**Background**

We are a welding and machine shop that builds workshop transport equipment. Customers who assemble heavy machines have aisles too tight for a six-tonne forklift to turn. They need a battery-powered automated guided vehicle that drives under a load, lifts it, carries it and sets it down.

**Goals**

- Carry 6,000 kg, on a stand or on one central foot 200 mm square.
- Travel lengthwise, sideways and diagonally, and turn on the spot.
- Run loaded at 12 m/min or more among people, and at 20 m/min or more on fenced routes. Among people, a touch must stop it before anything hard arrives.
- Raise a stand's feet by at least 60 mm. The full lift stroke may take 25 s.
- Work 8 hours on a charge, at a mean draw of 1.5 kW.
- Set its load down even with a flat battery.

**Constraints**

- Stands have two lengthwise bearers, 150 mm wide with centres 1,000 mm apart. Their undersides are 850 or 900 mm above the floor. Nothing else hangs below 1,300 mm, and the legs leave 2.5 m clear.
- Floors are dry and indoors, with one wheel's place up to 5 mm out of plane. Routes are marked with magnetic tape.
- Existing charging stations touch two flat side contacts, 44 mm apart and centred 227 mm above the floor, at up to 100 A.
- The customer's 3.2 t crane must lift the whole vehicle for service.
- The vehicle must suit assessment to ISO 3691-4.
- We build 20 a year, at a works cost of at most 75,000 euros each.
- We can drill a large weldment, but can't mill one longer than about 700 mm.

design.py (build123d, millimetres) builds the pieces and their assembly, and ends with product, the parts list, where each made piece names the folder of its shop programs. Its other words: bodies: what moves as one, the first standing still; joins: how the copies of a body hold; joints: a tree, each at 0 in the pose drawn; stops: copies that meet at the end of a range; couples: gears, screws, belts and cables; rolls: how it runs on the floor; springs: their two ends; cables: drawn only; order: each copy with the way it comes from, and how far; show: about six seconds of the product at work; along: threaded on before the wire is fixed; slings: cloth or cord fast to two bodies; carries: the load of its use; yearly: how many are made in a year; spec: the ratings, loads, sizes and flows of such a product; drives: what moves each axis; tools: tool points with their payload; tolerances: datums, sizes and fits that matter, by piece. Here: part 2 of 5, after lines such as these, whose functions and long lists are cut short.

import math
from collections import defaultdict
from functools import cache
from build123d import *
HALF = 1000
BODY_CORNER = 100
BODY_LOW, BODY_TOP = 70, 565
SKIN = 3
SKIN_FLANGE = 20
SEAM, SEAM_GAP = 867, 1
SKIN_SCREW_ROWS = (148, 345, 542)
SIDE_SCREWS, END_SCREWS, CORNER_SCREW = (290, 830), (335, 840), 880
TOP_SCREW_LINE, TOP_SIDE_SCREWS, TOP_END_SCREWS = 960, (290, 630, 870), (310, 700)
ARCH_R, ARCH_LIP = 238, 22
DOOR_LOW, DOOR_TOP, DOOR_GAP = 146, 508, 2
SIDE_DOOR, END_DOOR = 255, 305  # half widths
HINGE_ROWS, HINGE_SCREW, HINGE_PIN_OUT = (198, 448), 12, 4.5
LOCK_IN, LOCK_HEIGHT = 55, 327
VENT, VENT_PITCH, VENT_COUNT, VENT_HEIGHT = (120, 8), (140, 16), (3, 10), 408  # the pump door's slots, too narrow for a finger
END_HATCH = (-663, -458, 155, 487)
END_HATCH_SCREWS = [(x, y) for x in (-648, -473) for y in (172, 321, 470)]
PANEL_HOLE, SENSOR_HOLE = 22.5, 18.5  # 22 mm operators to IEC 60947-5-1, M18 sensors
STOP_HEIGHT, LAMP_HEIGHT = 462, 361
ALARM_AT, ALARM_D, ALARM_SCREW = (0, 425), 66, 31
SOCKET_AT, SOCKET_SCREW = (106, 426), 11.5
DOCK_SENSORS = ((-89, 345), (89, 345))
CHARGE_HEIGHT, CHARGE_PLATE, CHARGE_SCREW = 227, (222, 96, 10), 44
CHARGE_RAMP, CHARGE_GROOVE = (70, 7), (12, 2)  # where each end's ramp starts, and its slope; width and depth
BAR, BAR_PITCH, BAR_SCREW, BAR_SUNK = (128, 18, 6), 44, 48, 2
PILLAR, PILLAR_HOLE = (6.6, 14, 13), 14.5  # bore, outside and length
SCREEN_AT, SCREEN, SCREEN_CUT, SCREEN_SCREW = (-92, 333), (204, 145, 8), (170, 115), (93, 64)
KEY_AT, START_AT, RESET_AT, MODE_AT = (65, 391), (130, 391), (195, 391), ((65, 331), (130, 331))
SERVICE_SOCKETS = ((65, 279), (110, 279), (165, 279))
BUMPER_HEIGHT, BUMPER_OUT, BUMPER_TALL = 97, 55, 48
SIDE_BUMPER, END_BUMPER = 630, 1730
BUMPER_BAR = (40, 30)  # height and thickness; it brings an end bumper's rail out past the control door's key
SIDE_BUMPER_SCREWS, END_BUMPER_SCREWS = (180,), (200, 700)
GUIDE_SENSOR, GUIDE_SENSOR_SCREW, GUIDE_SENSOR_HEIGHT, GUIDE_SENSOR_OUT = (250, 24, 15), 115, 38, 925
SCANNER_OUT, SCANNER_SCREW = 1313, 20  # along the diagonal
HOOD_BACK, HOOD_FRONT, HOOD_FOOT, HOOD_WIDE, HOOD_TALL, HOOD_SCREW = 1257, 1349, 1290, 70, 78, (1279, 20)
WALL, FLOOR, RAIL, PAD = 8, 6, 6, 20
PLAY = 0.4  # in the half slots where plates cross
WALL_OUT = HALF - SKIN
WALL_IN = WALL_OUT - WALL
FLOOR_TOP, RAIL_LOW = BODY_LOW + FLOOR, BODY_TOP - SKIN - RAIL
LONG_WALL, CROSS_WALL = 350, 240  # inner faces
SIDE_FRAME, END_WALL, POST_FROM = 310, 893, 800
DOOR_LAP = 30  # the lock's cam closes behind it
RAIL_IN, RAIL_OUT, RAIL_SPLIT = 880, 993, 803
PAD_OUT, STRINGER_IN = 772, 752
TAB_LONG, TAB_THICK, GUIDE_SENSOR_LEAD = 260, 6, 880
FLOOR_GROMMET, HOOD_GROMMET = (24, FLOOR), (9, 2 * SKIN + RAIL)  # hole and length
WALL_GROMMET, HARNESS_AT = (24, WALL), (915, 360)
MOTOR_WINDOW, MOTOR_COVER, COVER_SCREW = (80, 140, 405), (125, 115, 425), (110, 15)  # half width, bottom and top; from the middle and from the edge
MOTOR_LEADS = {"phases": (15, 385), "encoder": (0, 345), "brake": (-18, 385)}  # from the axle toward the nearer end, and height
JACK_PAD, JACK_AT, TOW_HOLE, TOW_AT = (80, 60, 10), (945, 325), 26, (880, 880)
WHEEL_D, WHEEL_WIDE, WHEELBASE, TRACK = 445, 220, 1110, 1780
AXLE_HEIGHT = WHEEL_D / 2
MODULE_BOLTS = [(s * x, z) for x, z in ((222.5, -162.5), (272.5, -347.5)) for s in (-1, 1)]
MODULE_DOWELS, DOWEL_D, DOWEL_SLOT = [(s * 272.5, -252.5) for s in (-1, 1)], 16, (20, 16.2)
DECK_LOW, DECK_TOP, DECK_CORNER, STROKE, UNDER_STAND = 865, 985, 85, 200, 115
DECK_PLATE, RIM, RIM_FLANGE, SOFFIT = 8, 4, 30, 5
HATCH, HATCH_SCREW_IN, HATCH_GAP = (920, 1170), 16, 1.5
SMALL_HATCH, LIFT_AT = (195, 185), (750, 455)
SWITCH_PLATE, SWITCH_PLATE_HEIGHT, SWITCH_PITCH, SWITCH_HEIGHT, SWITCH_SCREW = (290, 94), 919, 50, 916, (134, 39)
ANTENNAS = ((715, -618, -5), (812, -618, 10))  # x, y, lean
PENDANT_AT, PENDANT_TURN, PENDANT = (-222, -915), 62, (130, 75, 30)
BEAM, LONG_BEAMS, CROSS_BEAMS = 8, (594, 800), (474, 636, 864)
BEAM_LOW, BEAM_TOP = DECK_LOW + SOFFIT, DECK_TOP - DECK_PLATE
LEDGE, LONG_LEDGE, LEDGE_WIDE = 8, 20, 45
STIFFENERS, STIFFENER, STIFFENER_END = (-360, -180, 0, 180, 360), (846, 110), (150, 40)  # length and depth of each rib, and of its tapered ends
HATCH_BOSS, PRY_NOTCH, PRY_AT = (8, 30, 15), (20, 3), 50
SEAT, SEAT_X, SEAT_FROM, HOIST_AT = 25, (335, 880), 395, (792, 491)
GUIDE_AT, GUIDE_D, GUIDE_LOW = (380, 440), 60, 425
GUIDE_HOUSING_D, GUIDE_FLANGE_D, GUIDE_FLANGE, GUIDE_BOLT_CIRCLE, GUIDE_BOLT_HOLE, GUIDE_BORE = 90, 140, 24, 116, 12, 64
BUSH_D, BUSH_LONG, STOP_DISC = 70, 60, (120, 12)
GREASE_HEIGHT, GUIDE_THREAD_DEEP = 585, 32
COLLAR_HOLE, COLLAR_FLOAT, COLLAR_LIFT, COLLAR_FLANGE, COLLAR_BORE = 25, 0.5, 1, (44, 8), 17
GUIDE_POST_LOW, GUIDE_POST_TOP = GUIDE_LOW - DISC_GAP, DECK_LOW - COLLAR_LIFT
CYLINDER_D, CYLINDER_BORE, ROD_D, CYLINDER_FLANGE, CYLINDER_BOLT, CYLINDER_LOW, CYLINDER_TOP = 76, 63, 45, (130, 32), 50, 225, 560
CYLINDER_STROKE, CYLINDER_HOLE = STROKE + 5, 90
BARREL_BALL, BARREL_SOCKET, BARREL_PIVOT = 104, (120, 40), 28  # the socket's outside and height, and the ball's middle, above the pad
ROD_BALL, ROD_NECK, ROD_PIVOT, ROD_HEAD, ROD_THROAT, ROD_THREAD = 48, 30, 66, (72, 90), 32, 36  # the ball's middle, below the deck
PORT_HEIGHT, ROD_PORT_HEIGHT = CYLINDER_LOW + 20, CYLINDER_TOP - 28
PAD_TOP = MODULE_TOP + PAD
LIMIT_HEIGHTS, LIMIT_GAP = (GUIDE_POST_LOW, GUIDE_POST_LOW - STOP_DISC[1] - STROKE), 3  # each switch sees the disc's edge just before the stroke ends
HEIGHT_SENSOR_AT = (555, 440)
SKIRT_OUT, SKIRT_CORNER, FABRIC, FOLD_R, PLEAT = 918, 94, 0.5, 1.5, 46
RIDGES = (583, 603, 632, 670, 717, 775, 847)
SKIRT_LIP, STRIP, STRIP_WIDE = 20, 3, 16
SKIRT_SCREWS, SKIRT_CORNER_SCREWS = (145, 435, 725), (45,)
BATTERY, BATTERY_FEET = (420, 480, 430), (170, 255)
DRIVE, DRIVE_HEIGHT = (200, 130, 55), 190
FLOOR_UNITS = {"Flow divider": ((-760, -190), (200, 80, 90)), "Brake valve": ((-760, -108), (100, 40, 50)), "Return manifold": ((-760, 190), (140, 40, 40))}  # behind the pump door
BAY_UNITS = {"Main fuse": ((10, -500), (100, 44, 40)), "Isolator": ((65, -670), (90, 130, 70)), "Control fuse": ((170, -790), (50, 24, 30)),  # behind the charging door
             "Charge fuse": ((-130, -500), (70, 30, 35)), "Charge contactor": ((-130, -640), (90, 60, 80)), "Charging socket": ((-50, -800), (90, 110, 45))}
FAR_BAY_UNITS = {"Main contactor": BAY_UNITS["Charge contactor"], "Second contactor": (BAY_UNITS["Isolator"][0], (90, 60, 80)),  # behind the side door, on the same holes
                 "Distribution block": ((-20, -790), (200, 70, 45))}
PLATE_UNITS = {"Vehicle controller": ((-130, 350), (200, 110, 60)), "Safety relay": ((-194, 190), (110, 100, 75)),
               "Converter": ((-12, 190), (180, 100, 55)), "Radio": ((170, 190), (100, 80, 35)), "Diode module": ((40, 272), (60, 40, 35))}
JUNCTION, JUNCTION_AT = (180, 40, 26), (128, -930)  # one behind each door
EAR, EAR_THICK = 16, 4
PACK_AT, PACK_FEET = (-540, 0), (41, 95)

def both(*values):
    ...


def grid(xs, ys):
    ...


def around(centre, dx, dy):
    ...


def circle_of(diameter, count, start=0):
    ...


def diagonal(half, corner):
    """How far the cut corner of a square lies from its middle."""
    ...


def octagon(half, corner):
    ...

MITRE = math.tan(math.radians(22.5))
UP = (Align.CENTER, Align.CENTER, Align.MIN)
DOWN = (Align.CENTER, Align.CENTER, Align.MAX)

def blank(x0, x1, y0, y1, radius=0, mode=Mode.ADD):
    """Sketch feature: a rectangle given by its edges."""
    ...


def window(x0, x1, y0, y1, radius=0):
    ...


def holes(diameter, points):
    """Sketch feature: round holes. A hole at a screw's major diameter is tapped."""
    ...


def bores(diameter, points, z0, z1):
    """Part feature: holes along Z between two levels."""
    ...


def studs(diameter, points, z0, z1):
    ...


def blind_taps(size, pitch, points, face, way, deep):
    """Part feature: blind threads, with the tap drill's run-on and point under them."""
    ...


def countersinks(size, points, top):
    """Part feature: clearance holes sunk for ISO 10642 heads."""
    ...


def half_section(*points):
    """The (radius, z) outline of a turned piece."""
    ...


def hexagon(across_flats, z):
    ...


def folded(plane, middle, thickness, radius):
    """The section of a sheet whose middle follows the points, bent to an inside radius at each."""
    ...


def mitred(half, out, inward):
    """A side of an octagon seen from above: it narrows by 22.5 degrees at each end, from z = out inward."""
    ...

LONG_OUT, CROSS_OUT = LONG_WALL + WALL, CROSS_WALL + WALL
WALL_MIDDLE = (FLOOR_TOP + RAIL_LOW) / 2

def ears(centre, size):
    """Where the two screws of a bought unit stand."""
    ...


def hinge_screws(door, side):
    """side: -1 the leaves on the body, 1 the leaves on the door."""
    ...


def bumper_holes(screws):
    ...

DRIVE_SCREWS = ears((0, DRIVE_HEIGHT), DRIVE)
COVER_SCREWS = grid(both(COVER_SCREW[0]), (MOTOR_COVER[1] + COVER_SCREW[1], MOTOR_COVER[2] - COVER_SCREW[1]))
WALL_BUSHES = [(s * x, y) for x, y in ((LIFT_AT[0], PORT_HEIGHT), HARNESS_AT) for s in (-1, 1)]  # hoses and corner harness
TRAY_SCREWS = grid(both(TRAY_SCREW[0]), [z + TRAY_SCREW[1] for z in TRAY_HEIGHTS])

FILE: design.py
TOP_SIDE_HOLES = grid([0, *both(*TOP_SIDE_SCREWS)], [-TOP_SCREW_LINE]) + grid(both(TOP_SCREW_LINE), [-TOP_SIDE_SCREWS[-1]])
TOP_END_HOLES = grid([0, *both(*TOP_END_SCREWS)], [-TOP_SCREW_LINE])
SKIRT_SCREW_OUT = SKIRT_LIP - STRIP_WIDE / 2
SKIRT_DIAGONAL = diagonal(SKIRT_OUT, SKIRT_CORNER)
SKIRT_SIDE_HOLES = grid(both(*SKIRT_SCREWS), [-SKIRT_OUT - SKIRT_SCREW_OUT])


def on_diagonal(out, across, side):
    """A point near the left (-1) or right (1) corner of the near side."""
    return side * (out + across) / math.sqrt(2), -(out - across) / math.sqrt(2)


SKIRT_CORNER_HOLES = [on_diagonal(SKIRT_DIAGONAL + SKIRT_SCREW_OUT, across, side) for side in (-1, 1) for across in both(*SKIRT_CORNER_SCREWS)]
HOOD_HOLES = [on_diagonal(HOOD_SCREW[0], across, -1) for across in both(HOOD_SCREW[1])]
SCANNER_LEAD_OUT = HOOD_BACK + 18
SCANNER_LEAD = on_diagonal(SCANNER_LEAD_OUT, 0, -1)


@cache
def make_floor_plate():
    with BuildPart() as floor:
        with BuildSketch():
            Rectangle(2 * WALL_IN, 2 * LONG_OUT)
            holes(6, around((0, 0), *BATTERY_FEET) + around(PACK_AT, *PACK_FEET))
            holes(5, [p for unit in FLOOR_UNITS.values() for p in ears(*unit)])
            holes(FLOOR_GROMMET[0], grid(both(GUIDE_SENSOR_LEAD), [0]))
            holes(5, [(s * -y, s * x) for x, y in ears(JUNCTION_AT, JUNCTION) for s in (-1, 1)])
        extrude(amount=FLOOR)
    return floor.part


@cache
def make_side_floor():
    with BuildPart() as floor:
        with BuildSketch():
            blank(-CROSS_OUT, CROSS_OUT, -WALL_IN, -LONG_OUT)
            holes(FLOOR_GROMMET[0], [(0, -GUIDE_SENSOR_LEAD)])
            holes(5, [p for unit in ((JUNCTION_AT, JUNCTION), *BAY_UNITS.values(), FAR_BAY_UNITS["Distribution block"]) for p in ears(*unit)])
        extrude(amount=FLOOR)
    return floor.part


@cache
def make_long_wall():
    with BuildPart() as wall:
        with BuildSketch():
            blank(-WALL_IN, WALL_IN, FLOOR_TOP, RAIL_LOW)
            window(-180, 180, 130, 490, 30)
            for s in (-1, 1):
                window(s * (CROSS_WALL - PLAY / 2), s * (CROSS_OUT + PLAY / 2), WALL_MIDDLE, RAIL_LOW)
                window(s * WHEELBASE / 2 - MOTOR_WINDOW[0], s * WHEELBASE / 2 + MOTOR_WINDOW[0], *MOTOR_WINDOW[1:], 15)  # the motor is drawn out through it
                window(s * (LIFT_AT[0] - 35), s * (LIFT_AT[0] + 35), ROD_PORT_HEIGHT - 30, RAIL_LOW + 30, 20)
                window(s * 500, s * 610, 490, 530, 19)  # leads over the pad
            holes(SENSOR_HOLE, grid(both(GUIDE_AT[0]), LIMIT_HEIGHTS))
            holes(WALL_GROMMET[0], WALL_BUSHES)
            holes(5, [(axle + x, y) for axle in both(WHEELBASE / 2) for x, y in DRIVE_SCREWS + COVER_SCREWS] + TRAY_SCREWS)
        extrude(amount=WALL)
    return wall.part


@cache
def make_cross_wall():
    with BuildPart() as wall:
        with BuildSketch():
            blank(-WALL_IN, WALL_IN, FLOOR_TOP, RAIL_LOW)
            window(-LONG_WALL + 20, LONG_WALL - 20, 135, 495, 30)
            for s in (-1, 1):
                window(s * (LONG_WALL - PLAY / 2), s * (LONG_OUT + PLAY / 2), FLOOR_TOP, WALL_MIDDLE)
        extrude(amount=WALL)
    return wall.part


@cache
def make_motor_cover():
    """Shuts a motor's window against the wheel well; it is turned over for the other end."""
    half, low, top = MOTOR_COVER
    with BuildPart() as cover:
        with BuildSketch():
            blank(-half, half, low, top, 6)
            holes(5.5, DRIVE_SCREWS + COVER_SCREWS)
            holes(WALL_GROMMET[0], MOTOR_LEADS.values())
        extrude(amount=SKIN)
    return cover.part


@cache
def make_wheel_guard():
    """Roofs the wheel well between stringer and rails."""
    with BuildPart() as guard:
        with BuildSketch():
            Polygon((CROSS_WALL, STRINGER_IN), (RAIL_IN, STRINGER_IN), (RAIL_IN, RAIL_SPLIT), (RAIL_SPLIT, RAIL_IN), (CROSS_WALL, RAIL_IN), align=None)
        extrude(amount=SKIN)
    return guard.part


@cache
def make_jack_pad():
    with BuildPart() as pad:
        with BuildSketch():
            RectangleRounded(*JACK_PAD[:2], 8)
        extrude(amount=JACK_PAD[2])
    return pad.part


def door_window(door):
    window(-door + DOOR_LAP, door - DOOR_LAP, DOOR_LOW + 12, DOOR_TOP - 12, 8)
    for row in HINGE_ROWS:  # room for the nuts on the door
        window(4 - door, 2 * DOOR_LAP - door, row - 22, row + 22, 5)
    holes(4, hinge_screws(door, -1))


@cache
def make_end_wall():
    left, right, low, top = END_HATCH
    with BuildPart() as wall:
        with BuildSketch():
            blank(-END_WALL, END_WALL, BODY_LOW, RAIL_LOW)
            door_window(END_DOOR)
            window(left + 30, right - 30, low + 20, top - 20, 15)
            window(-right - 30, 770, low + 20, top - 20, 30)
            holes(5, grid(both(*END_SCREWS, CORNER_SCREW), SKIN_SCREW_ROWS) + END_HATCH_SCREWS)
            bumper_holes(END_BUMPER_SCREWS)
        extrude(amount=WALL)
    return wall.part


@cache
def make_side_frame():
    with BuildPart() as frame:
        with BuildSketch():
            blank(-SIDE_FRAME, SIDE_FRAME, BODY_LOW, RAIL_LOW)
            door_window(SIDE_DOOR)
            holes(5, grid(both(SIDE_SCREWS[0]), SKIN_SCREW_ROWS))
            bumper_holes(SIDE_BUMPER_SCREWS)
        extrude(amount=WALL)
    return frame.part


@cache
def make_corner_post():
    with BuildPart() as post:
        with BuildSketch():
            blank(POST_FROM, END_WALL, BODY_LOW, RAIL_LOW)
            holes(5, grid((SIDE_SCREWS[1], CORNER_SCREW), SKIN_SCREW_ROWS))
        extrude(amount=WALL)
    return post.part


@cache
def make_corner_gusset():
    with BuildPart() as gusset:
        with BuildSketch():
            Polygon((POST_FROM, WALL_IN), (POST_FROM, END_WALL + 20), (END_WALL + 20, POST_FROM), (WALL_IN, POST_FROM), (WALL_IN, END_WALL), (END_WALL, WALL_IN), align=None)
            holes(TOW_HOLE, [TOW_AT])  # for an M24 towing or lashing eye
        extrude(amount=FLOOR)
    return gusset.part


def on_pad(points):
    """Points of a module's top plate, on the pad of the corner where x and y are positive."""
    return [(WHEELBASE / 2 + x, TRACK / 2 + z) for x, z in points]


GUIDE_BOLTS = circle_of(GUIDE_BOLT_CIRCLE, 4, 45)
HEIGHT_SENSOR = (60, 60, 70)


PAD_DOWEL, PAD_SLOT = on_pad(MODULE_DOWELS)


@cache
def make_drive_pad():
    """Carries a drive module under it, and a cylinder and a guide on top. It stays as welded, within 3 mrad of level: the cylinder swivels, and the guide is set to its post."""
    with BuildPart() as pad:
        with BuildSketch():
            blank(CROSS_OUT, WALL_IN, LONG_OUT, PAD_OUT)
            window(WHEELBASE / 2 - 170, WHEELBASE / 2 + 170, 565, 705, 40)
            holes(22, on_pad(MODULE_BOLTS))
            holes(DOWEL_D, [PAD_DOWEL])
            with Locations(PAD_SLOT):  # the second dowel only sets the module's heading
                SlotOverall(*DOWEL_SLOT, mode=Mode.SUBTRACT)
            holes(GUIDE_HOUSING_D + 4, [GUIDE_AT])
            holes(10, [(GUIDE_AT[0] + x, GUIDE_AT[1] + y) for x, y in GUIDE_BOLTS])
            holes(CYLINDER_HOLE, [LIFT_AT])
            holes(12, around(LIFT_AT, CYLINDER_BOLT, CYLINDER_BOLT))
            holes(5, ears(HEIGHT_SENSOR_AT, HEIGHT_SENSOR))
        extrude(amount=PAD)
    return pad.part


@cache
def make_stringer():
    with BuildPart() as stringer:
        with BuildSketch():
            blank(CROSS_OUT, WALL_IN, PAD_TOP, RAIL_LOW)
        extrude(amount=WALL)
    return stringer.part


def side_ring(outside):
    """The near side of the body's top, with both its corners."""
    half = [(RAIL_SPLIT, -RAIL_IN), (RAIL_IN, -RAIL_SPLIT), *outside]
    Polygon(*half, *[(-x, y) for x, y in reversed(half)], align=None)


@cache
def make_side_rail():
    corner = RAIL_OUT - BODY_CORNER + 4
    with BuildPart() as rail:
        with BuildSketch():
            side_ring([(RAIL_OUT, -RAIL_SPLIT), (RAIL_OUT, -corner), (corner, -RAIL_OUT)])
            holes(5, TOP_SIDE_HOLES + HOOD_HOLES)
            holes(4, SKIRT_SIDE_HOLES + SKIRT_CORNER_HOLES)
            holes(HOOD_GROMMET[0] + 1, [SCANNER_LEAD])
        extrude(amount=RAIL)
    return rail.part


@cache
def make_end_rail():
    with BuildPart() as rail:
        with BuildSketch():
            blank(-RAIL_SPLIT, RAIL_SPLIT, -RAIL_OUT, -RAIL_IN)
            holes(5, TOP_END_HOLES)
            holes(4, SKIRT_SIDE_HOLES)
        extrude(amount=RAIL)
    return rail.part


@cache
def make_sensor_tab():
    with BuildPart() as tab:
        with BuildSketch():
            blank(-TAB_LONG / 2, TAB_LONG / 2, GUIDE_SENSOR_HEIGHT - GUIDE_SENSOR[1] / 2, BODY_LOW)
            holes(5, grid(both(GUIDE_SENSOR_SCREW), [GUIDE_SENSOR_HEIGHT]))
            holes(12, [(0, GUIDE_SENSOR_HEIGHT)])
        extrude(amount=TAB_THICK)
    return tab.part


# ---------------------------------------------------------------- Skins and doors
def skin_section():
    """An upright skin with its top edge folded in."""
    return folded(Plane.YZ, [(BODY_LOW, SKIN / 2), (BODY_TOP - SKIN / 2, SKIN / 2), (BODY_TOP - SKIN / 2, SKIN - SKIN_FLANGE)], SKIN, SKIN)


def door_opening(door):
    blank(-door - DOOR_GAP, door + DOOR_GAP, DOOR_LOW - DOOR_GAP, DOOR_TOP + DOOR_GAP, 3)


def round_cuts(diameter, points):
    with Locations(*points):
        Circle(diameter / 2)


@cache
def make_side_skin():
    with BuildPart() as skin:
        extrude(skin_section(), SEAM - SEAM_GAP / 2, both=True)
        with BuildSketch():
            for x in both(WHEELBASE / 2):
                round_cuts(2 * ARCH_R, [(x, AXLE_HEIGHT)])
                blank(x - ARCH_R, x + ARCH_R, -AXLE_HEIGHT, AXLE_HEIGHT)
            door_opening(SIDE_DOOR)
            round_cuts(5.5, grid(both(*SIDE_SCREWS), SKIN_SCREW_ROWS))
            round_cuts(4.5, hinge_screws(SIDE_DOOR, -1))
            round_cuts(6.6, grid(both(*SIDE_BUMPER_SCREWS), [BUMPER_HEIGHT]))
            round_cuts(13, [(0, BUMPER_HEIGHT)])
        extrude(amount=SKIN, mode=Mode.SUBTRACT)
    return skin.part


@cache
def make_arch_lip():
    middle, leg = ARCH_R + SKIN / 2, AXLE_HEIGHT - BODY_LOW
    with BuildPart() as lip:
        with BuildSketch():
            for radius, mode in ((middle + SKIN / 2, Mode.ADD), (middle - SKIN / 2, Mode.SUBTRACT)):
                with Locations((0, -leg)):
                    SlotCenterToCenter(2 * leg, 2 * radius, rotation=90, mode=mode)
            window(-2 * middle, 2 * middle, -leg, -4 * leg)
        extrude(amount=-ARCH_LIP)
    return lip.part


@cache
def make_end_skin():
    left, right, low, top = END_HATCH
    with BuildPart() as skin:
        extrude(skin_section(), SEAM - SEAM_GAP / 2, both=True)
        with BuildSketch():
            door_opening(END_DOOR)
            blank(left - 1, right + 1, low - 1, top + 1, 4)
            round_cuts(5.5, grid(both(*END_SCREWS), SKIN_SCREW_ROWS))
            round_cuts(4.5, hinge_screws(END_DOOR, -1))
            round_cuts(6.6, grid(both(*END_BUMPER_SCREWS), [BUMPER_HEIGHT]))
            round_cuts(13, [(0, BUMPER_HEIGHT)])
        extrude(amount=SKIN, mode=Mode.SUBTRACT)
    return skin.part


@cache
def make_end_hatch():
    with BuildPart() as hatch:
        with BuildSketch():
            blank(*END_HATCH, 3)
            holes(5.5, END_HATCH_SCREWS)
        extrude(amount=SKIN)
    return hatch.part


CORNER_HALF = BODY_CORNER / math.sqrt(2)
CORNER_LEGS = [Pos(s * CORNER_HALF, 0, 0) * Rot(0, s * 45, 0) * Pos(s * (HALF - BODY_CORNER - CORNER_SCREW), 0, 0) for s in (-1, 1)]


@cache
def make_corner_cover():
    """Its outer face is z = 0; a short leg laps onto each side."""
    knee, leg = CORNER_HALF - SKIN / 2 * MITRE, (HALF - BODY_CORNER - SEAM - SEAM_GAP / 2 - SKIN / 2 * MITRE) / math.sqrt(2)
    middle = [(-knee - leg, -SKIN / 2 - leg), (-knee, -SKIN / 2), (knee, -SKIN / 2), (knee + leg, -SKIN / 2 - leg)]
    with BuildPart() as cover:
        extrude(folded(Plane.XZ.offset(-BODY_TOP), middle, SKIN, SKIN), BODY_TOP - BODY_LOW)
        bores(PANEL_HOLE, grid([0], (STOP_HEIGHT, LAMP_HEIGHT)), -SKIN, 0)
        with Locations(*[leg * Pos(0, row, 0) for leg in CORNER_LEGS for row in SKIN_SCREW_ROWS]):
            Cylinder(2.75, SKIN, align=DOWN, mode=Mode.SUBTRACT)
    return cover.part


COVER_OUT = HALF - SKIN_FLANGE - SEAM_GAP / 2


@cache
def make_side_top_cover():
    out, corner, seam = WALL_OUT - SEAM_GAP, HALF - BODY_CORNER - 2, SEAM + SEAM_GAP / 2
    with BuildPart() as cover:
        with BuildSketch():
            side_ring([(COVER_OUT, -RAIL_SPLIT), (COVER_OUT, -seam), (out, -seam), (out, -corner), (corner, -out), (seam, -out), (seam, -COVER_OUT)])
            holes(5.5, TOP_SIDE_HOLES + HOOD_HOLES)
            holes(4.5, SKIRT_SIDE_HOLES + SKIRT_CORNER_HOLES)
            holes(HOOD_GROMMET[0] + 1, [SCANNER_LEAD])
        extrude(amount=SKIN)
    return cover.part


@cache
def make_end_top_cover():
    with BuildPart() as cover:
        with BuildSketch():
            blank(-RAIL_SPLIT + SEAM_GAP, RAIL_SPLIT - SEAM_GAP, -COVER_OUT, -RAIL_IN)
            holes(5.5, TOP_END_HOLES)
            holes(4.5, SKIRT_SIDE_HOLES)
        extrude(amount=SKIN)
    return cover.part


def door_leaf(door):
    blank(-door, door, DOOR_LOW, DOOR_TOP, 2)
    holes(4.5, hinge_screws(door, 1))
    holes(PANEL_HOLE, [(door - LOCK_IN, LOCK_HEIGHT)])


@cache
def make_plain_door(door):
    with BuildPart() as leaf:
        with BuildSketch():
            door_leaf(door)
        extrude(amount=SKIN)
    return leaf.part


@cache
def make_pump_door():
    """The skirt is a bellows: as the deck rises and sinks, its air goes in and out through these slots."""
    with BuildPart() as leaf:
        with BuildSketch():
            door_leaf(END_DOOR)
            with Locations((0, VENT_HEIGHT)), GridLocations(*VENT_PITCH, *VENT_COUNT):
                SlotOverall(*VENT, mode=Mode.SUBTRACT)
        extrude(amount=SKIN)
    return leaf.part


CHARGE_SCREWS = grid(both(CHARGE_SCREW), [0])
BAR_ROWS = both(BAR_PITCH / 2)


@cache
def make_charging_door():
    with BuildPart() as leaf:
        with BuildSketch():
            door_leaf(SIDE_DOOR)
            holes(ALARM_D, [ALARM_AT])
            holes(3.4, around(ALARM_AT, ALARM_SCREW, ALARM_SCREW))
            holes(21, [SOCKET_AT])
            holes(3, around(SOCKET_AT, SOCKET_SCREW, SOCKET_SCREW))
            holes(SENSOR_HOLE, DOCK_SENSORS)
            holes(5.5, [(x, CHARGE_HEIGHT) for x, _ in CHARGE_SCREWS])
            with Locations(*[(0, CHARGE_HEIGHT + row) for row in BAR_ROWS]):  # clear of the live nuts
                SlotCenterToCenter(2 * BAR_SCREW, 24, mode=Mode.SUBTRACT)
        extrude(amount=SKIN)
    return leaf.part


@cache
def make_control_door():
    with BuildPart() as leaf:
        with BuildSketch():
            door_leaf(END_DOOR)
            with Locations(SCREEN_AT):
                RectangleRounded(SCREEN_CUT[0] + 2, SCREEN_CUT[1] + 2, 2, mode=Mode.SUBTRACT)
            holes(3.4, around(SCREEN_AT, *SCREEN_SCREW))
            holes(PANEL_HOLE, [KEY_AT, START_AT, RESET_AT, *MODE_AT, *SERVICE_SOCKETS])
        extrude(amount=SKIN)
    return leaf.part


@cache
def make_charging_plate():
    """The insulator. The contact bars lie in its two pockets, a groove parts them, and the charger's brushes ride up its ends."""
    (long, wide, thick), (start, slope) = CHARGE_PLATE, CHARGE_RAMP
    end = [(long / 2, 0), (long / 2, thick - (long / 2 - start) * math.tan(math.radians(slope))), (start, thick)]
    with BuildPart() as plate:
        with BuildSketch(Plane.XZ):
            Polygon(*end, *[(-x, z) for x, z in reversed(end)], align=None)
        extrude(amount=wide / 2, both=True)
        with BuildSketch(Plane.XY.offset(thick)):
            with Locations(*grid([0], BAR_ROWS)):
                RectangleRounded(BAR[0] + 0.6, BAR[1] + 0.6, 3.3)
        extrude(amount=-BAR_SUNK, mode=Mode.SUBTRACT)
        with Locations((0, 0, thick)):
            Box(long, *CHARGE_GROOVE, align=DOWN, mode=Mode.SUBTRACT)
        bores(5.5, grid(both(BAR_SCREW), BAR_ROWS), 0, thick)
        bores(PILLAR_HOLE, grid([0], BAR_ROWS), 0, thick)
        countersinks(5, CHARGE_SCREWS, thick - CHARGE_GROOVE[1])
    return plate.part


@cache
def make_contact_pillar():
    """Takes the current from a bar to its lug. The stud only clamps the three together, with no insulation between them."""
    bore, outside, long = PILLAR
    with BuildPart() as pillar:
        revolve(half_section((bore / 2, 0), (outside / 2 - 0.3, 0), (outside / 2, 0.3), (outside / 2, long - 0.3), (outside / 2 - 0.3, long), (bore / 2, long)), Axis.Z)
    return pillar.part


@cache
def make_contact_bar():
    with BuildPart() as bar:
        with BuildSketch():
            RectangleRounded(BAR[0], BAR[1], 3)
        extrude(amount=BAR[2])
        countersinks(5, grid(both(BAR_SCREW), [0]), BAR[2])
        countersinks(6, [(0, 0)], BAR[2])
    return bar.part


SCANNER_SCREWS = around((0, SCANNER_OUT), SCANNER_SCREW, SCANNER_SCREW)


@cache
def make_scanner_hood():
    """Y runs out along the body's diagonal. The scanner hangs under the roof."""
    back, roof = HOOD_BACK + SKIN / 2, HOOD_TALL - SKIN / 2
    with BuildPart() as hood:
        extrude(folded(Plane.YZ, [(HOOD_FOOT, SKIN / 2), (back, SKIN / 2), (back, roof), (HOOD_FRONT, roof)], SKIN, SKIN), HOOD_WIDE / 2, both=True)
        bores(5.5, grid(both(HOOD_SCREW[1]), [HOOD_SCREW[0]]), 0, SKIN)
        bores(HOOD_GROMMET[0], [(0, SCANNER_LEAD_OUT)], 0, SKIN)
        bores(3.4, SCANNER_SCREWS, HOOD_TALL - SKIN, HOOD_TALL)
    return hood.part


@cache
def make_hood_cheek():
    """Welded into each edge of the hood to stiffen its two bends."""
    tall, reach, spine = HOOD_TALL - 2 * SKIN, 20, 6
    with BuildPart() as cheek:
        with BuildSketch():
            Polygon((0, 4), (4, 0), (reach, 0), (spine, reach - spine), (spine, tall - reach + spine), (reach, tall), (4, tall), (0, tall - 4), align=None)
        extrude(amount=SKIN)
    return cheek.part


# ---------------------------------------------------------------- Skirt
SKIRT_HALVES = {"side": SKIRT_OUT - SKIRT_CORNER, "corner": SKIRT_CORNER / math.sqrt(2)}
SKIRT_HOLES = {"side": both(*SKIRT_SCREWS), "corner": both(*SKIRT_CORNER_SCREWS)}
SKIRT_SHARE = {"side": 1, "corner": math.cos(math.radians(45))}
SKIRT_SEAM_END = SKIRT_LIP * SKIRT_SHARE["corner"]
SKIRT_CORNER_EDGE = [(out, SKIRT_HALVES["corner"] + wider) for out, wider in ((-PLEAT, -PLEAT), (SKIRT_SEAM_END, SKIRT_SEAM_END), (SKIRT_LIP, SKIRT_LIP * MITRE))]  # outward and across


def pleats(kind):
    """(height, outward) along the middle of the fabric, from the lower lip to the upper. A corner's pleats meet the square ends of the sides' at 45 degrees."""
    low, top = BODY_TOP + FABRIC / 2, DECK_LOW - FABRIC / 2
    folds = [(low, -PLEAT + 4), (RIDGES[0], 0)]
    for below, above in zip(RIDGES, RIDGES[1:]):
        folds += [((below + above) / 2, -math.sqrt(PLEAT ** 2 - ((above - below) / 2) ** 2)), (above, 0)]
    return [(low, SKIRT_LIP), *[(height, out * SKIRT_SHARE[kind]) for height, out in (*folds, (top, -PLEAT + 4))], (top, SKIRT_LIP)]


@cache
def make_skirt_wall(kind):
    """A panel of the sewn bellows, in polyurethane-coated polyester fabric with hot-set pleats.

    The corners are cut for the raised deck, so no seam is ever stretched; as the deck sinks, their valleys tuck in the spare cloth."""
    with BuildPart() as wall:
        extrude(folded(Plane.YZ, pleats(kind), FABRIC, FOLD_R), SKIRT_HALVES[kind] + SKIRT_LIP * (kind == "corner"), both=True)
        if kind == "corner":
            with BuildSketch(Plane.ZX):
                Polygon(*[(out, -across) for out, across in reversed(SKIRT_CORNER_EDGE)], *SKIRT_CORNER_EDGE, align=None)
            extrude(amount=DECK_TOP, mode=Mode.INTERSECT)
        with BuildSketch(Plane.ZX):
            round_cuts(4.5, grid([SKIRT_SCREW_OUT], SKIRT_HOLES[kind]))
        extrude(amount=DECK_TOP, mode=Mode.SUBTRACT)
    return wall.part


@cache
def make_skirt_strip(kind):
    half = SKIRT_HALVES[kind] + SKIRT_SCREW_OUT * MITRE - SEAM_GAP / 2
    far, near = half + STRIP_WIDE / 2 * MITRE, half - STRIP_WIDE / 2 * MITRE
    with BuildPart() as strip:
        with BuildSketch():
            Polygon((-far, -STRIP_WIDE / 2), (far, -STRIP_WIDE / 2), (near, STRIP_WIDE / 2), (-near, STRIP_WIDE / 2), align=None)
            holes(4.5, grid(SKIRT_HOLES[kind], [0]))
        extrude(amount=STRIP)
    return strip.part


# ---------------------------------------------------------------- Deck
DECK_INSIDE, DECK_INSIDE_CORNER = HALF - RIM_FLANGE, DECK_CORNER - RIM_FLANGE * (2 - math.sqrt(2))
LIFTS = around((0, 0), *LIFT_AT)

HATCH_SCREWS = [(i * (HATCH[0] / 2 - HATCH_SCREW_IN) / 2, j * (HATCH[1] / 2 - HATCH_SCREW_IN) / 2) for i in range(-2, 3) for j in range(-2, 3) if 2 in (abs(i), abs(j))]
HATCH_EYES = around((0, 0), HATCH[0] / 2 - HATCH_SCREW_IN, HATCH[1] / 2 - HATCH_SCREW_IN)  # these four screws only blank the threads for M8 eye bolts
SMALL_HATCH_SCREWS = grid(both(SMALL_HATCH[0] / 2 - HATCH_SCREW_IN), [0]) + grid([0], both(SMALL_HATCH[1] / 2 - HATCH_SCREW_IN))
SWITCHES = [(k * SWITCH_PITCH, SWITCH_HEIGHT) for k in range(-2, 3)]
SWITCH_SCREWS = grid([0, *both(SWITCH_SCREW[0])], [SWITCH_PLATE_HEIGHT + y for y in both(SWITCH_SCREW[1])])
BEAM_END, BEAM_MIDDLE = HALF - RIM, (BEAM_LOW + BEAM_TOP) / 2
BAY_X, BAY_Y = CROSS_BEAMS[0] - BEAM / 2, LONG_BEAMS[0] - BEAM / 2


@cache
def make_deck_top():
    with BuildPart() as top:
        with BuildSketch():
            Polygon(*octagon(DECK_INSIDE, DECK_INSIDE_CORNER), align=None)
            RectangleRounded(HATCH[0] + 2 * HATCH_GAP, HATCH[1] + 2 * HATCH_GAP, 8, mode=Mode.SUBTRACT)
            with Locations(*LIFTS):
                RectangleRounded(SMALL_HATCH[0] + 2 * HATCH_GAP, SMALL_HATCH[1] + 2 * HATCH_GAP, 8, mode=Mode.SUBTRACT)
            holes(12, [(x, y) for x, y, _ in ANTENNAS])
        extrude(amount=DECK_PLATE)
    return top.part


@cache
def make_deck_rim(half, switches=False, mitre=True):
    """A channel whose outer face is z = 0."""
    low, top = DECK_LOW + RIM / 2, DECK_TOP - RIM / 2
    with BuildPart() as rim:
        extrude(folded(Plane.YZ, [(low, -RIM_FLANGE), (low, -RIM / 2), (top, -RIM / 2), (top, -RIM_FLANGE)], RIM, 1.5 * RIM), half, both=True)
        if mitre:
            extrude(mitred(half, 1, RIM_FLANGE + 1), 2 * DECK_TOP, mode=Mode.INTERSECT)
        if switches:
            with BuildSketch():
                blank(SWITCHES[0][0] - 20, SWITCHES[-1][0] + 20, SWITCH_HEIGHT - 22, SWITCH_HEIGHT + 22, 4)
                round_cuts(4, SWITCH_SCREWS)
            extrude(amount=-RIM, mode=Mode.SUBTRACT)
    return rim.part


def beam_blank():
    """Its corners are clipped to clear the rim's bends."""
    end = [(BEAM_END - 8, BEAM_LOW), (BEAM_END, BEAM_LOW + 8), (BEAM_END, BEAM_TOP - 8), (BEAM_END - 8, BEAM_TOP)]
    Polygon(*end, *[(-x, y) for x, y in reversed(end)], align=None)


@cache
def make_long_beam():
    with BuildPart() as beam:
        with BuildSketch():
            beam_blank()
            for x in both(*CROSS_BEAMS):
                window(x - (BEAM + PLAY) / 2, x + (BEAM + PLAY) / 2, BEAM_MIDDLE, BEAM_TOP)
            holes(30, grid(both(LIFT_AT[0]), [SWITCH_HEIGHT]))
        extrude(amount=BEAM)
    return beam.part


@cache
def make_cross_beam():
    with BuildPart() as beam:
        with BuildSketch():
            beam_blank()
            for y in both(*LONG_BEAMS):
                window(y - (BEAM + PLAY) / 2, y + (BEAM + PLAY) / 2, BEAM_LOW, BEAM_MIDDLE)
            for s in (-1, 1):
                window(s * (SEAT_FROM - 1), s * (BAY_Y + 1), BEAM_LOW, DECK_LOW + SEAT)
            holes(30, grid(both(280, 700), [SWITCH_HEIGHT]))  # the switches' lead passes well off the middle, where the beam bends less
        extrude(amount=BEAM)
    return beam.part


@cache
def make_lift_seat():
    """Takes a cylinder's head, a guide post and, through the small hatch, an M20 hoist ring for the deck or the whole vehicle."""
    with BuildPart() as seat:
        with BuildSketch():
            Polygon((SEAT_X[0], SEAT_FROM), (SEAT_X[1] - 2, SEAT_FROM), (SEAT_X[1] - 2, BAY_Y), (BAY_X - 10, BAY_Y), (SEAT_X[0], GUIDE_AT[1] + 45), align=None)
            holes(22, [LIFT_AT])
            holes(COLLAR_HOLE, [GUIDE_AT])
            holes(20, [HOIST_AT])
        extrude(amount=SEAT)
    return seat.part


@cache
def make_side_soffit():
    with BuildPart() as soffit:
        with BuildSketch():
            side_ring([(DECK_INSIDE, -RAIL_SPLIT), (DECK_INSIDE, DECK_INSIDE_CORNER - DECK_INSIDE), (DECK_INSIDE - DECK_INSIDE_CORNER, -DECK_INSIDE)])
            holes(4, SKIRT_SIDE_HOLES + SKIRT_CORNER_HOLES)
        extrude(amount=SOFFIT)
    return soffit.part


@cache
def make_end_soffit():
    with BuildPart() as soffit:
        with BuildSketch():
            blank(-RAIL_SPLIT, RAIL_SPLIT, -DECK_INSIDE, -RAIL_IN)
            holes(4, SKIRT_SIDE_HOLES)
        extrude(amount=SOFFIT)
    return soffit.part


@cache
def make_long_ledge():
    with BuildPart() as ledge:
        with BuildSketch():
            blank(BAY_X - LEDGE_WIDE, BAY_X, LEDGE_WIDE - BAY_Y, BAY_Y - LEDGE_WIDE)
            holes(8, [(x, y) for x, y in HATCH_SCREWS if x > BAY_X - LEDGE_WIDE and abs(y) < BAY_Y - LEDGE_WIDE])
        extrude(amount=LONG_LEDGE)
    return ledge.part


@cache
def make_short_ledge():
    with BuildPart() as ledge:
        with BuildSketch():
            blank(LEDGE_WIDE - BAY_X, BAY_X - LEDGE_WIDE, BAY_Y - LEDGE_WIDE, BAY_Y)
            holes(8, [(x, y) for x, y in HATCH_SCREWS if y > BAY_Y - LEDGE_WIDE and abs(x) < BAY_X - LEDGE_WIDE])
        extrude(amount=LEDGE)
    return ledge.part


@cache
def make_hatch_ring():
    with BuildPart() as ring:
        with BuildSketch():
            RectangleRounded(CROSS_BEAMS[2] - CROSS_BEAMS[1] - BEAM, SMALL_HATCH[1] + 30, 10)
            RectangleRounded(SMALL_HATCH[0] - 4 * HATCH_SCREW_IN, SMALL_HATCH[1] - 4 * HATCH_SCREW_IN, 15, mode=Mode.SUBTRACT)
            holes(8, SMALL_HATCH_SCREWS)
        extrude(amount=LEDGE)
    return ring.part


@cache
def make_hatch(size):
    with BuildPart() as hatch:
        with BuildSketch():
            RectangleRounded(*size, 7)
            if size == SMALL_HATCH:  # for a lever
                with Locations((PRY_AT, size[1] / 2)):
                    SlotOverall(PRY_NOTCH[0], 2 * PRY_NOTCH[1], mode=Mode.SUBTRACT)
        extrude(amount=DECK_PLATE)
        countersinks(8, HATCH_SCREWS if size == HATCH else SMALL_HATCH_SCREWS, DECK_PLATE)
    return hatch.part


@cache
def make_hatch_stiffener():
    half, deep, (taper, end) = STIFFENER[0] / 2, STIFFENER[1], STIFFENER_END
    with BuildPart() as bar:
        with BuildSketch():
            Polygon((-half, 0), (-half, -end), (taper - half, -deep), (half - taper, -deep), (half, -end), (half, 0), align=None)
        extrude(amount=DECK_PLATE)
    return bar.part


@cache
def make_switch_plate():
    with BuildPart() as plate:
        with BuildSketch():
            with Locations((0, SWITCH_PLATE_HEIGHT)):
                RectangleRounded(*SWITCH_PLATE, 3)
            holes(PANEL_HOLE, SWITCHES)
            holes(4.5, SWITCH_SCREWS)
        extrude(amount=SKIN)
    return plate.part


# ---------------------------------------------------------------- Lift. Z is the height above the floor.
REST = DECK_LOW - STROKE
GUIDE_OUTSIDE = [(GUIDE_HOUSING_D / 2 - 1, REST), (GUIDE_HOUSING_D / 2, REST - 1), (GUIDE_HOUSING_D / 2, PAD_TOP + GUIDE_FLANGE), (GUIDE_FLANGE_D / 2, PAD_TOP + GUIDE_FLANGE),
                 (GUIDE_FLANGE_D / 2, PAD_TOP), (GUIDE_HOUSING_D / 2, PAD_TOP), (GUIDE_HOUSING_D / 2, GUIDE_LOW + 1), (GUIDE_HOUSING_D / 2 - 1, GUIDE_LOW)]
BUSH_SEAT = BUSH_LONG + 2
GREASE_PLACE = Pos(0, -GUIDE_HOUSING_D / 2, GREASE_HEIGHT) * Rot(90, 0, 0)


@cache
def make_guide_housing():
    """Its top is the deck's lower rest, and the room between the bushes is packed with grease.

    Its screws have 1 of play each way, and are tightened last, at half stroke: a pad 3 mrad out of level then takes 0.3 of the collar's float."""
    seat = lambda end, way: [(BUSH_D / 2 + 1, end), (BUSH_D / 2, end + way), (BUSH_D / 2, end + way * BUSH_SEAT), (GUIDE_BORE / 2, end + way * BUSH_SEAT)]
    with BuildPart() as housing:
        revolve(half_section(*GUIDE_OUTSIDE, *seat(GUIDE_LOW, 1), *reversed(seat(REST, -1))), Axis.Z)
        bores(GUIDE_BOLT_HOLE, GUIDE_BOLTS, PAD_TOP, PAD_TOP + GUIDE_FLANGE)
        with Locations(GREASE_PLACE):
            Cylinder(3, GUIDE_HOUSING_D / 2, align=DOWN, mode=Mode.SUBTRACT)
    return housing.part


@cache
def make_grease_nipple():
    with BuildPart() as nipple:
        revolve(half_section((0, -5.5), (3, -5.5), (3, 3), (2.4, 5), (2.4, 6.5), (3.25, 7.7), (2, 10.5), (0, 10.5)), Axis.Z)
        extrude(hexagon(7, 0), 3)
    return nipple.part


BUSH_PRESS, GUIDE_PLAY = 0.08, 0.16  # the press takes half of the play


@cache
def make_guide_bush():
    outside, bore = (BUSH_D + BUSH_PRESS) / 2, (GUIDE_D + GUIDE_PLAY) / 2
    with BuildPart() as bush:
        revolve(half_section((bore + 1, 0), (outside - 1, 0), (outside, 1), (outside, BUSH_LONG - 1), (outside - 1, BUSH_LONG), (bore + 1, BUSH_LONG), (bore, BUSH_LONG - 1), (bore, 1)), Axis.Z)
    return bush.part


@cache
def make_guide_post():
    r, low, top = GUIDE_D / 2, GUIDE_POST_LOW, GUIDE_POST_TOP
    with BuildPart() as post:
        revolve(half_section((0, low), (r - 1.5, low), (r, low + 1.5), (r, top - 1.5), (r - 1.5, top), (0, top)), Axis.Z)
        for end, way in ((top, -1), (low, 1)):
            blind_taps(16, 2, [(0, 0)], end, way, GUIDE_THREAD_DEEP)
    return post.part


COLLAR_R, COLLAR_NECK = COLLAR_HOLE / 2 - COLLAR_FLOAT, SEAT + COLLAR_LIFT
COLLAR_TALL = COLLAR_NECK + COLLAR_FLANGE[1]
COLLAR_OUTSIDE = [(COLLAR_R - 0.5, 0), (COLLAR_R, 0.5), (COLLAR_R, COLLAR_NECK), (COLLAR_FLANGE[0] / 2, COLLAR_NECK), (COLLAR_FLANGE[0] / 2, COLLAR_TALL)]


@cache
def make_guide_collar():
    """Clamped on a post's end, it hangs in the deck with 0.5 of float each way and 19 mrad of tilt, so that the four guides can't fight each other."""
    with BuildPart() as collar:
        revolve(half_section((COLLAR_BORE / 2, 0), *COLLAR_OUTSIDE, (COLLAR_BORE / 2, COLLAR_TALL)), Axis.Z)
    return collar.part


@cache
def make_stop_disc():
    with BuildPart() as disc:
        with BuildSketch():
            Circle(STOP_DISC[0] / 2)
            holes(17.5, [(0, 0)])
        extrude(amount=STOP_DISC[1])
    return disc.part


CYLINDER_BOLTS = around((0, 0), CYLINDER_BOLT, CYLINDER_BOLT)
PISTON_TOP, PISTON = CYLINDER_TOP - 38, 30
BARREL_CENTRE, ROD_CENTRE, BALL_PLAY = PAD_TOP + BARREL_PIVOT, DECK_LOW - ROD_PIVOT, 0.03


@cache
def make_lift_cylinder():
    """Gland with wiper, the ball that it hangs by, and the holding valve in its foot, which pressure on the rod's side opens fully.

    With a ball at each end it is a strut, and the guides take all side load: a collar's float tilts it by 5 mrad at most, of the 40 that it can swivel."""
    r, floor = CYLINDER_D / 2, PISTON_TOP - PISTON - CYLINDER_STROKE
    with BuildPart() as barrel:
        with Locations((0, 0, BARREL_CENTRE)):
            Sphere(BARREL_BALL / 2, -35, 20, align=None)
        revolve(half_section((0, CYLINDER_LOW), (r - 3, CYLINDER_LOW), (r, CYLINDER_LOW + 3), (r, CYLINDER_TOP - 8), (r - 8, CYLINDER_TOP - 8), (r - 10, CYLINDER_TOP), (0, CYLINDER_TOP)), Axis.Z)
        bores(CYLINDER_BORE, [(0, 0)], floor, PISTON_TOP)
        bores(ROD_D + 0.06, [(0, 0)], PISTON_TOP, CYLINDER_TOP)
        bores(10, [(0, 0)], PORT_HEIGHT - 6, floor)
        annulus = (CYLINDER_BORE + ROD_D) / 4
        bores(7, [(0, -annulus)], PISTON_TOP, ROD_PORT_HEIGHT + 4)
        with Locations(Pos(0, 0, PORT_HEIGHT) * Rot(90, 0, 0), Pos(0, -annulus, ROD_PORT_HEIGHT) * Rot(90, 0, 0)):
            Cylinder(3, r, align=UP, mode=Mode.SUBTRACT)
    return barrel.part


@cache
def make_cylinder_flange():
    """The lined socket of the barrel's ball."""
    # Its two halves are drawn as one
    with BuildPart() as flange:
        with BuildSketch(Plane.XY.offset(PAD_TOP)):
            RectangleRounded(CYLINDER_FLANGE[0], CYLINDER_FLANGE[0], 12)
            holes(13.5, CYLINDER_BOLTS)
        extrude(amount=CYLINDER_FLANGE[1])
        studs(BARREL_SOCKET[0], [(0, 0)], PAD_TOP, PAD_TOP + BARREL_SOCKET[1])
        with Locations((0, 0, BARREL_CENTRE)):
            Sphere(BARREL_BALL / 2 + BALL_PLAY, mode=Mode.SUBTRACT)
    return flange.part


@cache
def make_lift_rod():
    """Piston, rod and ball."""
    piston, r, shoulder = CYLINDER_BORE / 2 - 0.03, ROD_D / 2, ROD_CENTRE - ROD_BALL / 2 - 7
    with BuildPart() as rod:
        revolve(half_section((0, PISTON_TOP - PISTON), (piston, PISTON_TOP - PISTON), (piston, PISTON_TOP), (r, PISTON_TOP), (r, shoulder), (ROD_NECK / 2, shoulder + 5), (ROD_NECK / 2, ROD_CENTRE), (0, ROD_CENTRE)), Axis.Z)
        with Locations((0, 0, ROD_CENTRE)):
            Sphere(ROD_BALL / 2)
    return rod.part


@cache
def make_rod_head():
    """The lined socket of the rod's ball; its throat lets the rod swivel by 40 mrad. The deck's weight keeps it from turning while its bolt is tightened."""
    # Its retaining ring is drawn as one with it
    with BuildPart() as head:
        studs(ROD_HEAD[0], [(0, 0)], DECK_LOW - ROD_HEAD[1], DECK_LOW)
        bores(ROD_THROAT, [(0, 0)], DECK_LOW - ROD_HEAD[1], ROD_CENTRE)
        bores(20, [(0, 0)], DECK_LOW - ROD_THREAD, DECK_LOW)
        with Locations((0, 0, ROD_CENTRE)):
            Sphere(ROD_BALL / 2 + BALL_PLAY, mode=Mode.SUBTRACT)
    return head.part


# ---------------------------------------------------------------- Bought fittings. On panel parts z = 0 is the face that they sit on.
BARREL, LEGEND, SPIGOT = 30, 1.5, 14


def barrel(diameter=22):
    return [(0, -BARREL), (diameter / 2, -BARREL), (diameter / 2, 0)]


@cache
def make_operator_body():
    """The chromed bezel and barrel of a 22 mm operator."""
    with BuildPart() as body:
        revolve(half_section(*barrel(), (14.5, 0), (14.5, 8), (13, 11), (SPIGOT / 2, 11), (SPIGOT / 2, 3), (0, 3)), Axis.Z)
    return body.part


@cache
def make_selector_knob():
    with BuildPart() as knob:
        studs(SPIGOT, [(0, 0)], 3, 11)
        studs(24, [(0, 0)], 11, 15)
        with BuildSketch(Plane.XY.offset(15)):
            SlotOverall(24, 8, rotation=90)
        extrude(amount=12)
    return knob.part


@cache
def make_button_cap():
    with BuildPart() as cap:
        revolve(half_section((0, 3), (SPIGOT / 2, 3), (SPIGOT / 2, 11), (12, 11), (12, 16), (10, 18), (0, 18)), Axis.Z)
    return cap.part


@cache
def make_switch_key():
    with BuildPart() as key:
        studs(SPIGOT, [(0, 0)], 3, 11)
        studs(18, [(0, 0)], 11, 14)
        with BuildSketch(Plane.YZ):
            blank(-4, 4, 13, 22)
            blank(-10, 10, 20, 40, 6)
        extrude(amount=1, both=True)
    return key.part


@cache
def make_legend_holder():
    with BuildPart() as holder:
        with BuildSketch():
            blank(-15.5, 15.5, -2, 32, 2)
            Circle(15.5)
            holes(PANEL_HOLE, [(0, 0)])
        extrude(amount=LEGEND)
        with BuildSketch(Plane.XY.offset(LEGEND)):
            blank(-12.5, 12.5, 18, 29)
        extrude(amount=-0.5, mode=Mode.SUBTRACT)
    return holder.part


@cache
def make_legend_card():
    with BuildPart() as card:
        with BuildSketch(Plane.XY.offset(LEGEND - 0.5)):
            blank(-12.5, 12.5, 18, 29)
        extrude(amount=0.5)
    return card.part


BLOCK_DEEP = 45


@cache
def make_contact_block():
    """Screws onto an operator's barrel from behind the panel."""
    with BuildPart() as block:
        studs(29, [(0, 0)], 0, 8)
        with Locations((0, 0, 8)):
            Box(30, 38, BLOCK_DEEP - 8, align=UP)
        bores(22, [(0, 0)], 0, BARREL)
    return block.part


@cache
def make_stop_button():
    with BuildPart() as button:
        revolve(half_section(*barrel(), (14.5, 0), (14.5, 9), (10, 11), (10, 17), (19, 19), (20, 21), (20, 29), (18, 32), (10, 34), (0, 34.5)), Axis.Z)
    return button.part


@cache
def make_stop_legend():
    with BuildPart() as disc:
        with BuildSketch():
            Circle(30)
            holes(PANEL_HOLE, [(0, 0)])
        extrude(amount=LEGEND)
    return disc.part


@cache
def make_corner_lamp():
    with BuildPart() as lamp:
        with BuildSketch(Plane.XZ):
            with BuildLine():
                Polyline((0, 36), *barrel(), (24, 0), (25, 11))
                RadiusArc((25, 11), (0, 36), -25)
            make_face()
        revolve(axis=Axis.Z)
    return lamp.part


@cache
def make_service_socket():
    with BuildPart() as socket:
        revolve(half_section(*barrel(), (13.5, 0), (13.5, 3), (11.5, 4), (11.5, 9), (0, 9)), Axis.Z)
    return socket.part


@cache
def make_dock_sensor():
    with BuildPart() as sensor:
        studs(18, [(0, 0)], -50, 7)
        extrude(hexagon(24, 0), 5)
    return sensor.part


LIMIT_REACH = GUIDE_AT[1] - STOP_DISC[0] / 2 - LIMIT_GAP - LONG_WALL


@cache
def make_limit_switch():
    with BuildPart() as sensor:
        studs(18, [(0, 0)], -LIMIT_REACH, 20)
        extrude(hexagon(24, 0), 4)
    return sensor.part


RING, LUG_ASIDE, LUG_LONG, CONTACT_WASHER = 2, -16, 24, (6.4, 14, 1.5)  # the conical washer is drawn pressed flat
LUG_SEAT = PILLAR[2] + BAR_SUNK - CHARGE_PLATE[2]


@cache
def make_charging_lug():
    with BuildPart() as lug:
        with BuildSketch():
            SlotCenterPoint((LUG_ASIDE / 2, 0), (0, 0), 13)
            holes(6.4, [(0, 0)])
        extrude(amount=RING)
        studs(10, [(LUG_ASIDE, 0)], RING, LUG_LONG)
    return lug.part


@cache
def make_voice_alarm():
    with BuildPart() as alarm:
        with BuildSketch():
            RectangleRounded(76, 76, 6)
            holes(3, around((0, 0), ALARM_SCREW, ALARM_SCREW))
        extrude(amount=-6)
        studs(ALARM_D - 1, [(0, 0)], -40, 2)
        with Locations((0, 0, 2)):
            for ring in (8, 16, 24):
                Torus(ring, 1.2, mode=Mode.SUBTRACT)
    return alarm.part


@cache
def make_pendant_socket():
    with BuildPart() as socket:
        with BuildSketch():
            RectangleRounded(31, 31, 3)
            holes(3.4, around((0, 0), SOCKET_SCREW, SOCKET_SCREW))
        extrude(amount=2.5)
        studs(20, [(0, 0)], -20, 14)
    return socket.part


PLUG_LONG, CORD_D = 58, 6


@cache
def make_pendant_plug():
    with BuildPart() as plug:
        revolve(half_section((10, 5), (12.5, 5), (12.5, 20), (10, 22), (10, 38), (6, 50), (5, PLUG_LONG), (0, PLUG_LONG), (0, 14), (10, 14)), Axis.Z)
    return plug.part


@cache
def make_touchscreen():
    with BuildPart() as panel:
        with BuildSketch():
            RectangleRounded(SCREEN[0], SCREEN[1], 5)
        extrude(amount=SCREEN[2])
        chamfer(panel.edges().group_by(Axis.Z)[-1], 1.5)
        Box(*SCREEN_CUT, 32, align=DOWN)
        with Locations((0, 0, SCREEN[2])):
            Box(160, 100, 1.5, align=DOWN, mode=Mode.SUBTRACT)
        bores(3, around((0, 0), *SCREEN_SCREW), 0, 5)
    return panel.part


@cache
def make_screen_glass():
    with BuildPart() as glass:
        with Locations((0, 0, SCREEN[2] - 1.5)):
            Box(160, 100, 1, align=UP)
    return glass.part


def hinge_leaf(side):
    """Part feature: one leaf. Y is the pin, and the leaves lie on z = 0."""
    with BuildSketch() as leaf:
        blank(side * 4.5, side * 19, -20, 20, 2)
    extrude(leaf.sketch, 3)
    countersinks(4, grid([side * HINGE_SCREW], both(HINGE_SCREW)), 3)


@cache
def make_hinge_body_leaf():
    with BuildPart() as leaf:
        hinge_leaf(-1)
        with Locations(*[(0, y, HINGE_PIN_OUT) for y in both(14)]):
            Cylinder(4, 12, rotation=(90, 0, 0))
        with Locations(*[(-3.5, y, 0) for y in both(14)]):
            Box(5, 12, 3, align=UP)
        with Locations((0, 0, HINGE_PIN_OUT)):
            Cylinder(2, 20, rotation=(90, 0, 0))
    return leaf.part


@cache
def make_hinge_door_leaf():
    with BuildPart() as leaf:
        hinge_leaf(1)
        with Locations((3.5, 0, 0)):
            Box(5, 15.8, 3, align=UP)
        with Locations((0, 0, HINGE_PIN_OUT)):
            Cylinder(4, 15.8, rotation=(90, 0, 0))
            Cylinder(2.03, 15.8, rotation=(90, 0, 0), mode=Mode.SUBTRACT)
    return leaf.part


LOCK_DEEP = SKIN + WALL


@cache
def make_lock_body():
    with BuildPart() as body:
        revolve(half_section((5.05, -LOCK_DEEP + 0.05), (11, -LOCK_DEEP + 0.05), (11, 0), (14, 0), (14, 2), (12, 5), (8.05, 5), (8.05, -4.05), (5.05, -4.05)), Axis.Z)
    return body.part


@cache
def make_lock_core():
    """Square drive in front; behind, a square for the cam."""
    with BuildPart() as core:
        revolve(half_section((0, -LOCK_DEEP), (5, -LOCK_DEEP), (5, -4), (8, -4), (8, 0), (0, 0)), Axis.Z)
        Box(8, 8, 4.5, align=UP)
        with Locations((0, 0, -LOCK_DEEP)):
            Box(7, 7, 2.8, align=DOWN)
        bores(5, [(0, 0)], -LOCK_DEEP - 3, -2)
    return core.part


@cache
def make_lock_cam():
    """Its ramps draw the door in as it turns."""
    edge = [(9, -LOCK_DEEP - 3), (9, -LOCK_DEEP - 1.2), (5, -LOCK_DEEP)]
    with BuildPart() as cam:
        with BuildSketch(Plane.XY.offset(-LOCK_DEEP)):
            blank(-10, LOCK_IN - DOOR_LAP + 12, -9, 9, 5)
            Rectangle(7.04, 7.04, mode=Mode.SUBTRACT)
        extrude(amount=-3)
        with BuildSketch(Plane.YZ):
            Polygon(*edge, *[(-y, z) for y, z in reversed(edge)], align=None)
        extrude(amount=LOCK_IN, both=True, mode=Mode.INTERSECT)
    return cam.part


@cache
def make_bumper(length, screws):
    """A pressure-sensitive rubber edge on its tapped rail."""
    half = BUMPER_TALL / 2
    with BuildPart() as bumper:
        with BuildSketch(Plane.YZ):
            with BuildLine():
                Polyline((half, 12), (half, 0), (-half, 0), (-half, 12))
                ThreePointArc((half, 12), (half - 4, 32), (9, BUMPER_OUT - 4))
                ThreePointArc((9, BUMPER_OUT - 4), (0, BUMPER_OUT), (-9, BUMPER_OUT - 4))
                ThreePointArc((-9, BUMPER_OUT - 4), (4 - half, 32), (-half, 12))
            make_face()
        extrude(amount=length / 2, both=True)
        bores(6, grid(both(*screws), [0]), 0, 11)
    return bumper.part


@cache
def make_bumper_bar():
    """Stands between an end skin and its bumper."""
    with BuildPart() as bar:
        with BuildSketch():
            Rectangle(END_BUMPER, BUMPER_BAR[0])
            holes(6.6, grid(both(*END_BUMPER_SCREWS), [0]))
            holes(13, [(0, 0)])
        extrude(amount=BUMPER_BAR[1])
    return bar.part


@cache
def make_guide_sensor():
    with BuildPart() as sensor:
        with BuildSketch():
            RectangleRounded(*GUIDE_SENSOR[:2], 2)
            holes(5.5, grid(both(GUIDE_SENSOR_SCREW), [0]))
        extrude(amount=GUIDE_SENSOR[2])
    return sensor.part


@cache
def make_grommet(hole, long):
    r, bore = hole / 2, hole / 3
    with BuildPart() as bush:
        revolve(half_section((bore, -long), (r - 0.5, -long), (r, 0.5 - long), (r, 0), (r + 2, 0), (r + 2, 1.5), (bore, 1.5)), Axis.Z)
    return bush.part


@cache
def make_scanner_body():
    """It hangs upside down from z = 0."""
    with BuildPart() as body:
        with BuildSketch():
            RectangleRounded(60, 60, 12)
        extrude(amount=-28)
        bores(3, around((0, 0), SCANNER_SCREW, SCANNER_SCREW), -6, 0)
    return body.part


@cache
def make_scanner_window():
    with BuildPart() as window_:
        revolve(half_section((0, -28), (30, -28), (29, -62), (26, -66), (0, -66)), Axis.Z)
    return window_.part


@cache
def make_antenna_base():
    with BuildPart() as base:
        revolve(half_section((0, -16), (6, -16), (6, 0), (11, 0), (11, 4), (8, 6), (8, 18), (0, 18)), Axis.Z)
    return base.part


@cache
def make_antenna_rod(lean):
    with BuildPart() as rod:
        studs(13, [(0, 0)], 18, 25)
        with Locations(Pos(0, 0, 22) * Rot(0, lean, 0)):
            Cylinder(5.5, 42, align=UP)
            Cone(4.6, 3.6, 142, align=UP)
    return rod.part


PENDANT_GLAND = (-PENDANT[0] / 2 - 25, 0, PENDANT[2] / 2)


@cache
def make_pendant():
    """X runs from the cord's gland to the stop button."""
    with BuildPart() as box:
        Box(*PENDANT, align=UP)
        fillet(box.edges().filter_by(Axis.Z), 5)
        with Locations(Pos(*PENDANT_GLAND) * Rot(0, 90, 0)):
            Cone(6, 9, 25, align=UP)
    return box.part


@cache
def make_pendant_toggle():
    with BuildPart() as toggle:
        revolve(half_section((0, 0), (7, 0), (7, 4), (4.5, 5), (4.5, 13), (0, 14)), Axis.Z)
    return toggle.part


@cache
def make_pendant_stop():
    with BuildPart() as button:
        revolve(half_section((0, 0), (11, 0), (11, 7), (16, 8), (16, 17), (13, 21), (0, 22)), Axis.Z)
    return button.part


PENDANT_PLACE = Pos(*PENDANT_AT, DECK_TOP) * Rot(0, 0, PENDANT_TURN)


# ---------------------------------------------------------------- Electrics and power pack
TERMINAL = 12


def eared_box(size):
    """Part feature: a unit's case with its two mounting ears."""
    with BuildSketch() as foot:
        RectangleRounded(size[0] + 2 * EAR, min(size[1], 40), 4)
        holes(5.5, ears((0, 0), size))
    extrude(foot.sketch, EAR_THICK)
    with BuildSketch() as case:
        RectangleRounded(size[0], size[1], 4)
    extrude(case.sketch, size[2])


def terminals(size, count):
    """Terminals or sockets on top of a unit, ten to a row at most."""
    row = min(count, 10)
    return [((k % row - (row - 1) / 2) * size[0] / row, 0 if count == row else 50 * (k // row) - 25) for k in range(count)]


TERMINAL_COUNTS = {"Main fuse": 2, "Charge fuse": 2, "Control fuse": 2, "Isolator": 3, "Main contactor": 2, "Second contactor": 2, "Charge contactor": 2, "Distribution block": 10,
                   "Charging socket": 3, "Flow divider": 6, "Brake valve": 3, "Return manifold": 6, "Vehicle controller": 20, "Safety relay": 14, "Converter": 4, "Diode module": 4,
                   "Radio": 4, "Servo drive": 5, "Height encoder": 1, "Junction box": 10}
UNIT_SIZES = {name: size for name, (_, size) in (FLOOR_UNITS | BAY_UNITS | FAR_BAY_UNITS | PLATE_UNITS).items()} | {"Servo drive": DRIVE, "Height encoder": HEIGHT_SENSOR, "Junction box": JUNCTION}
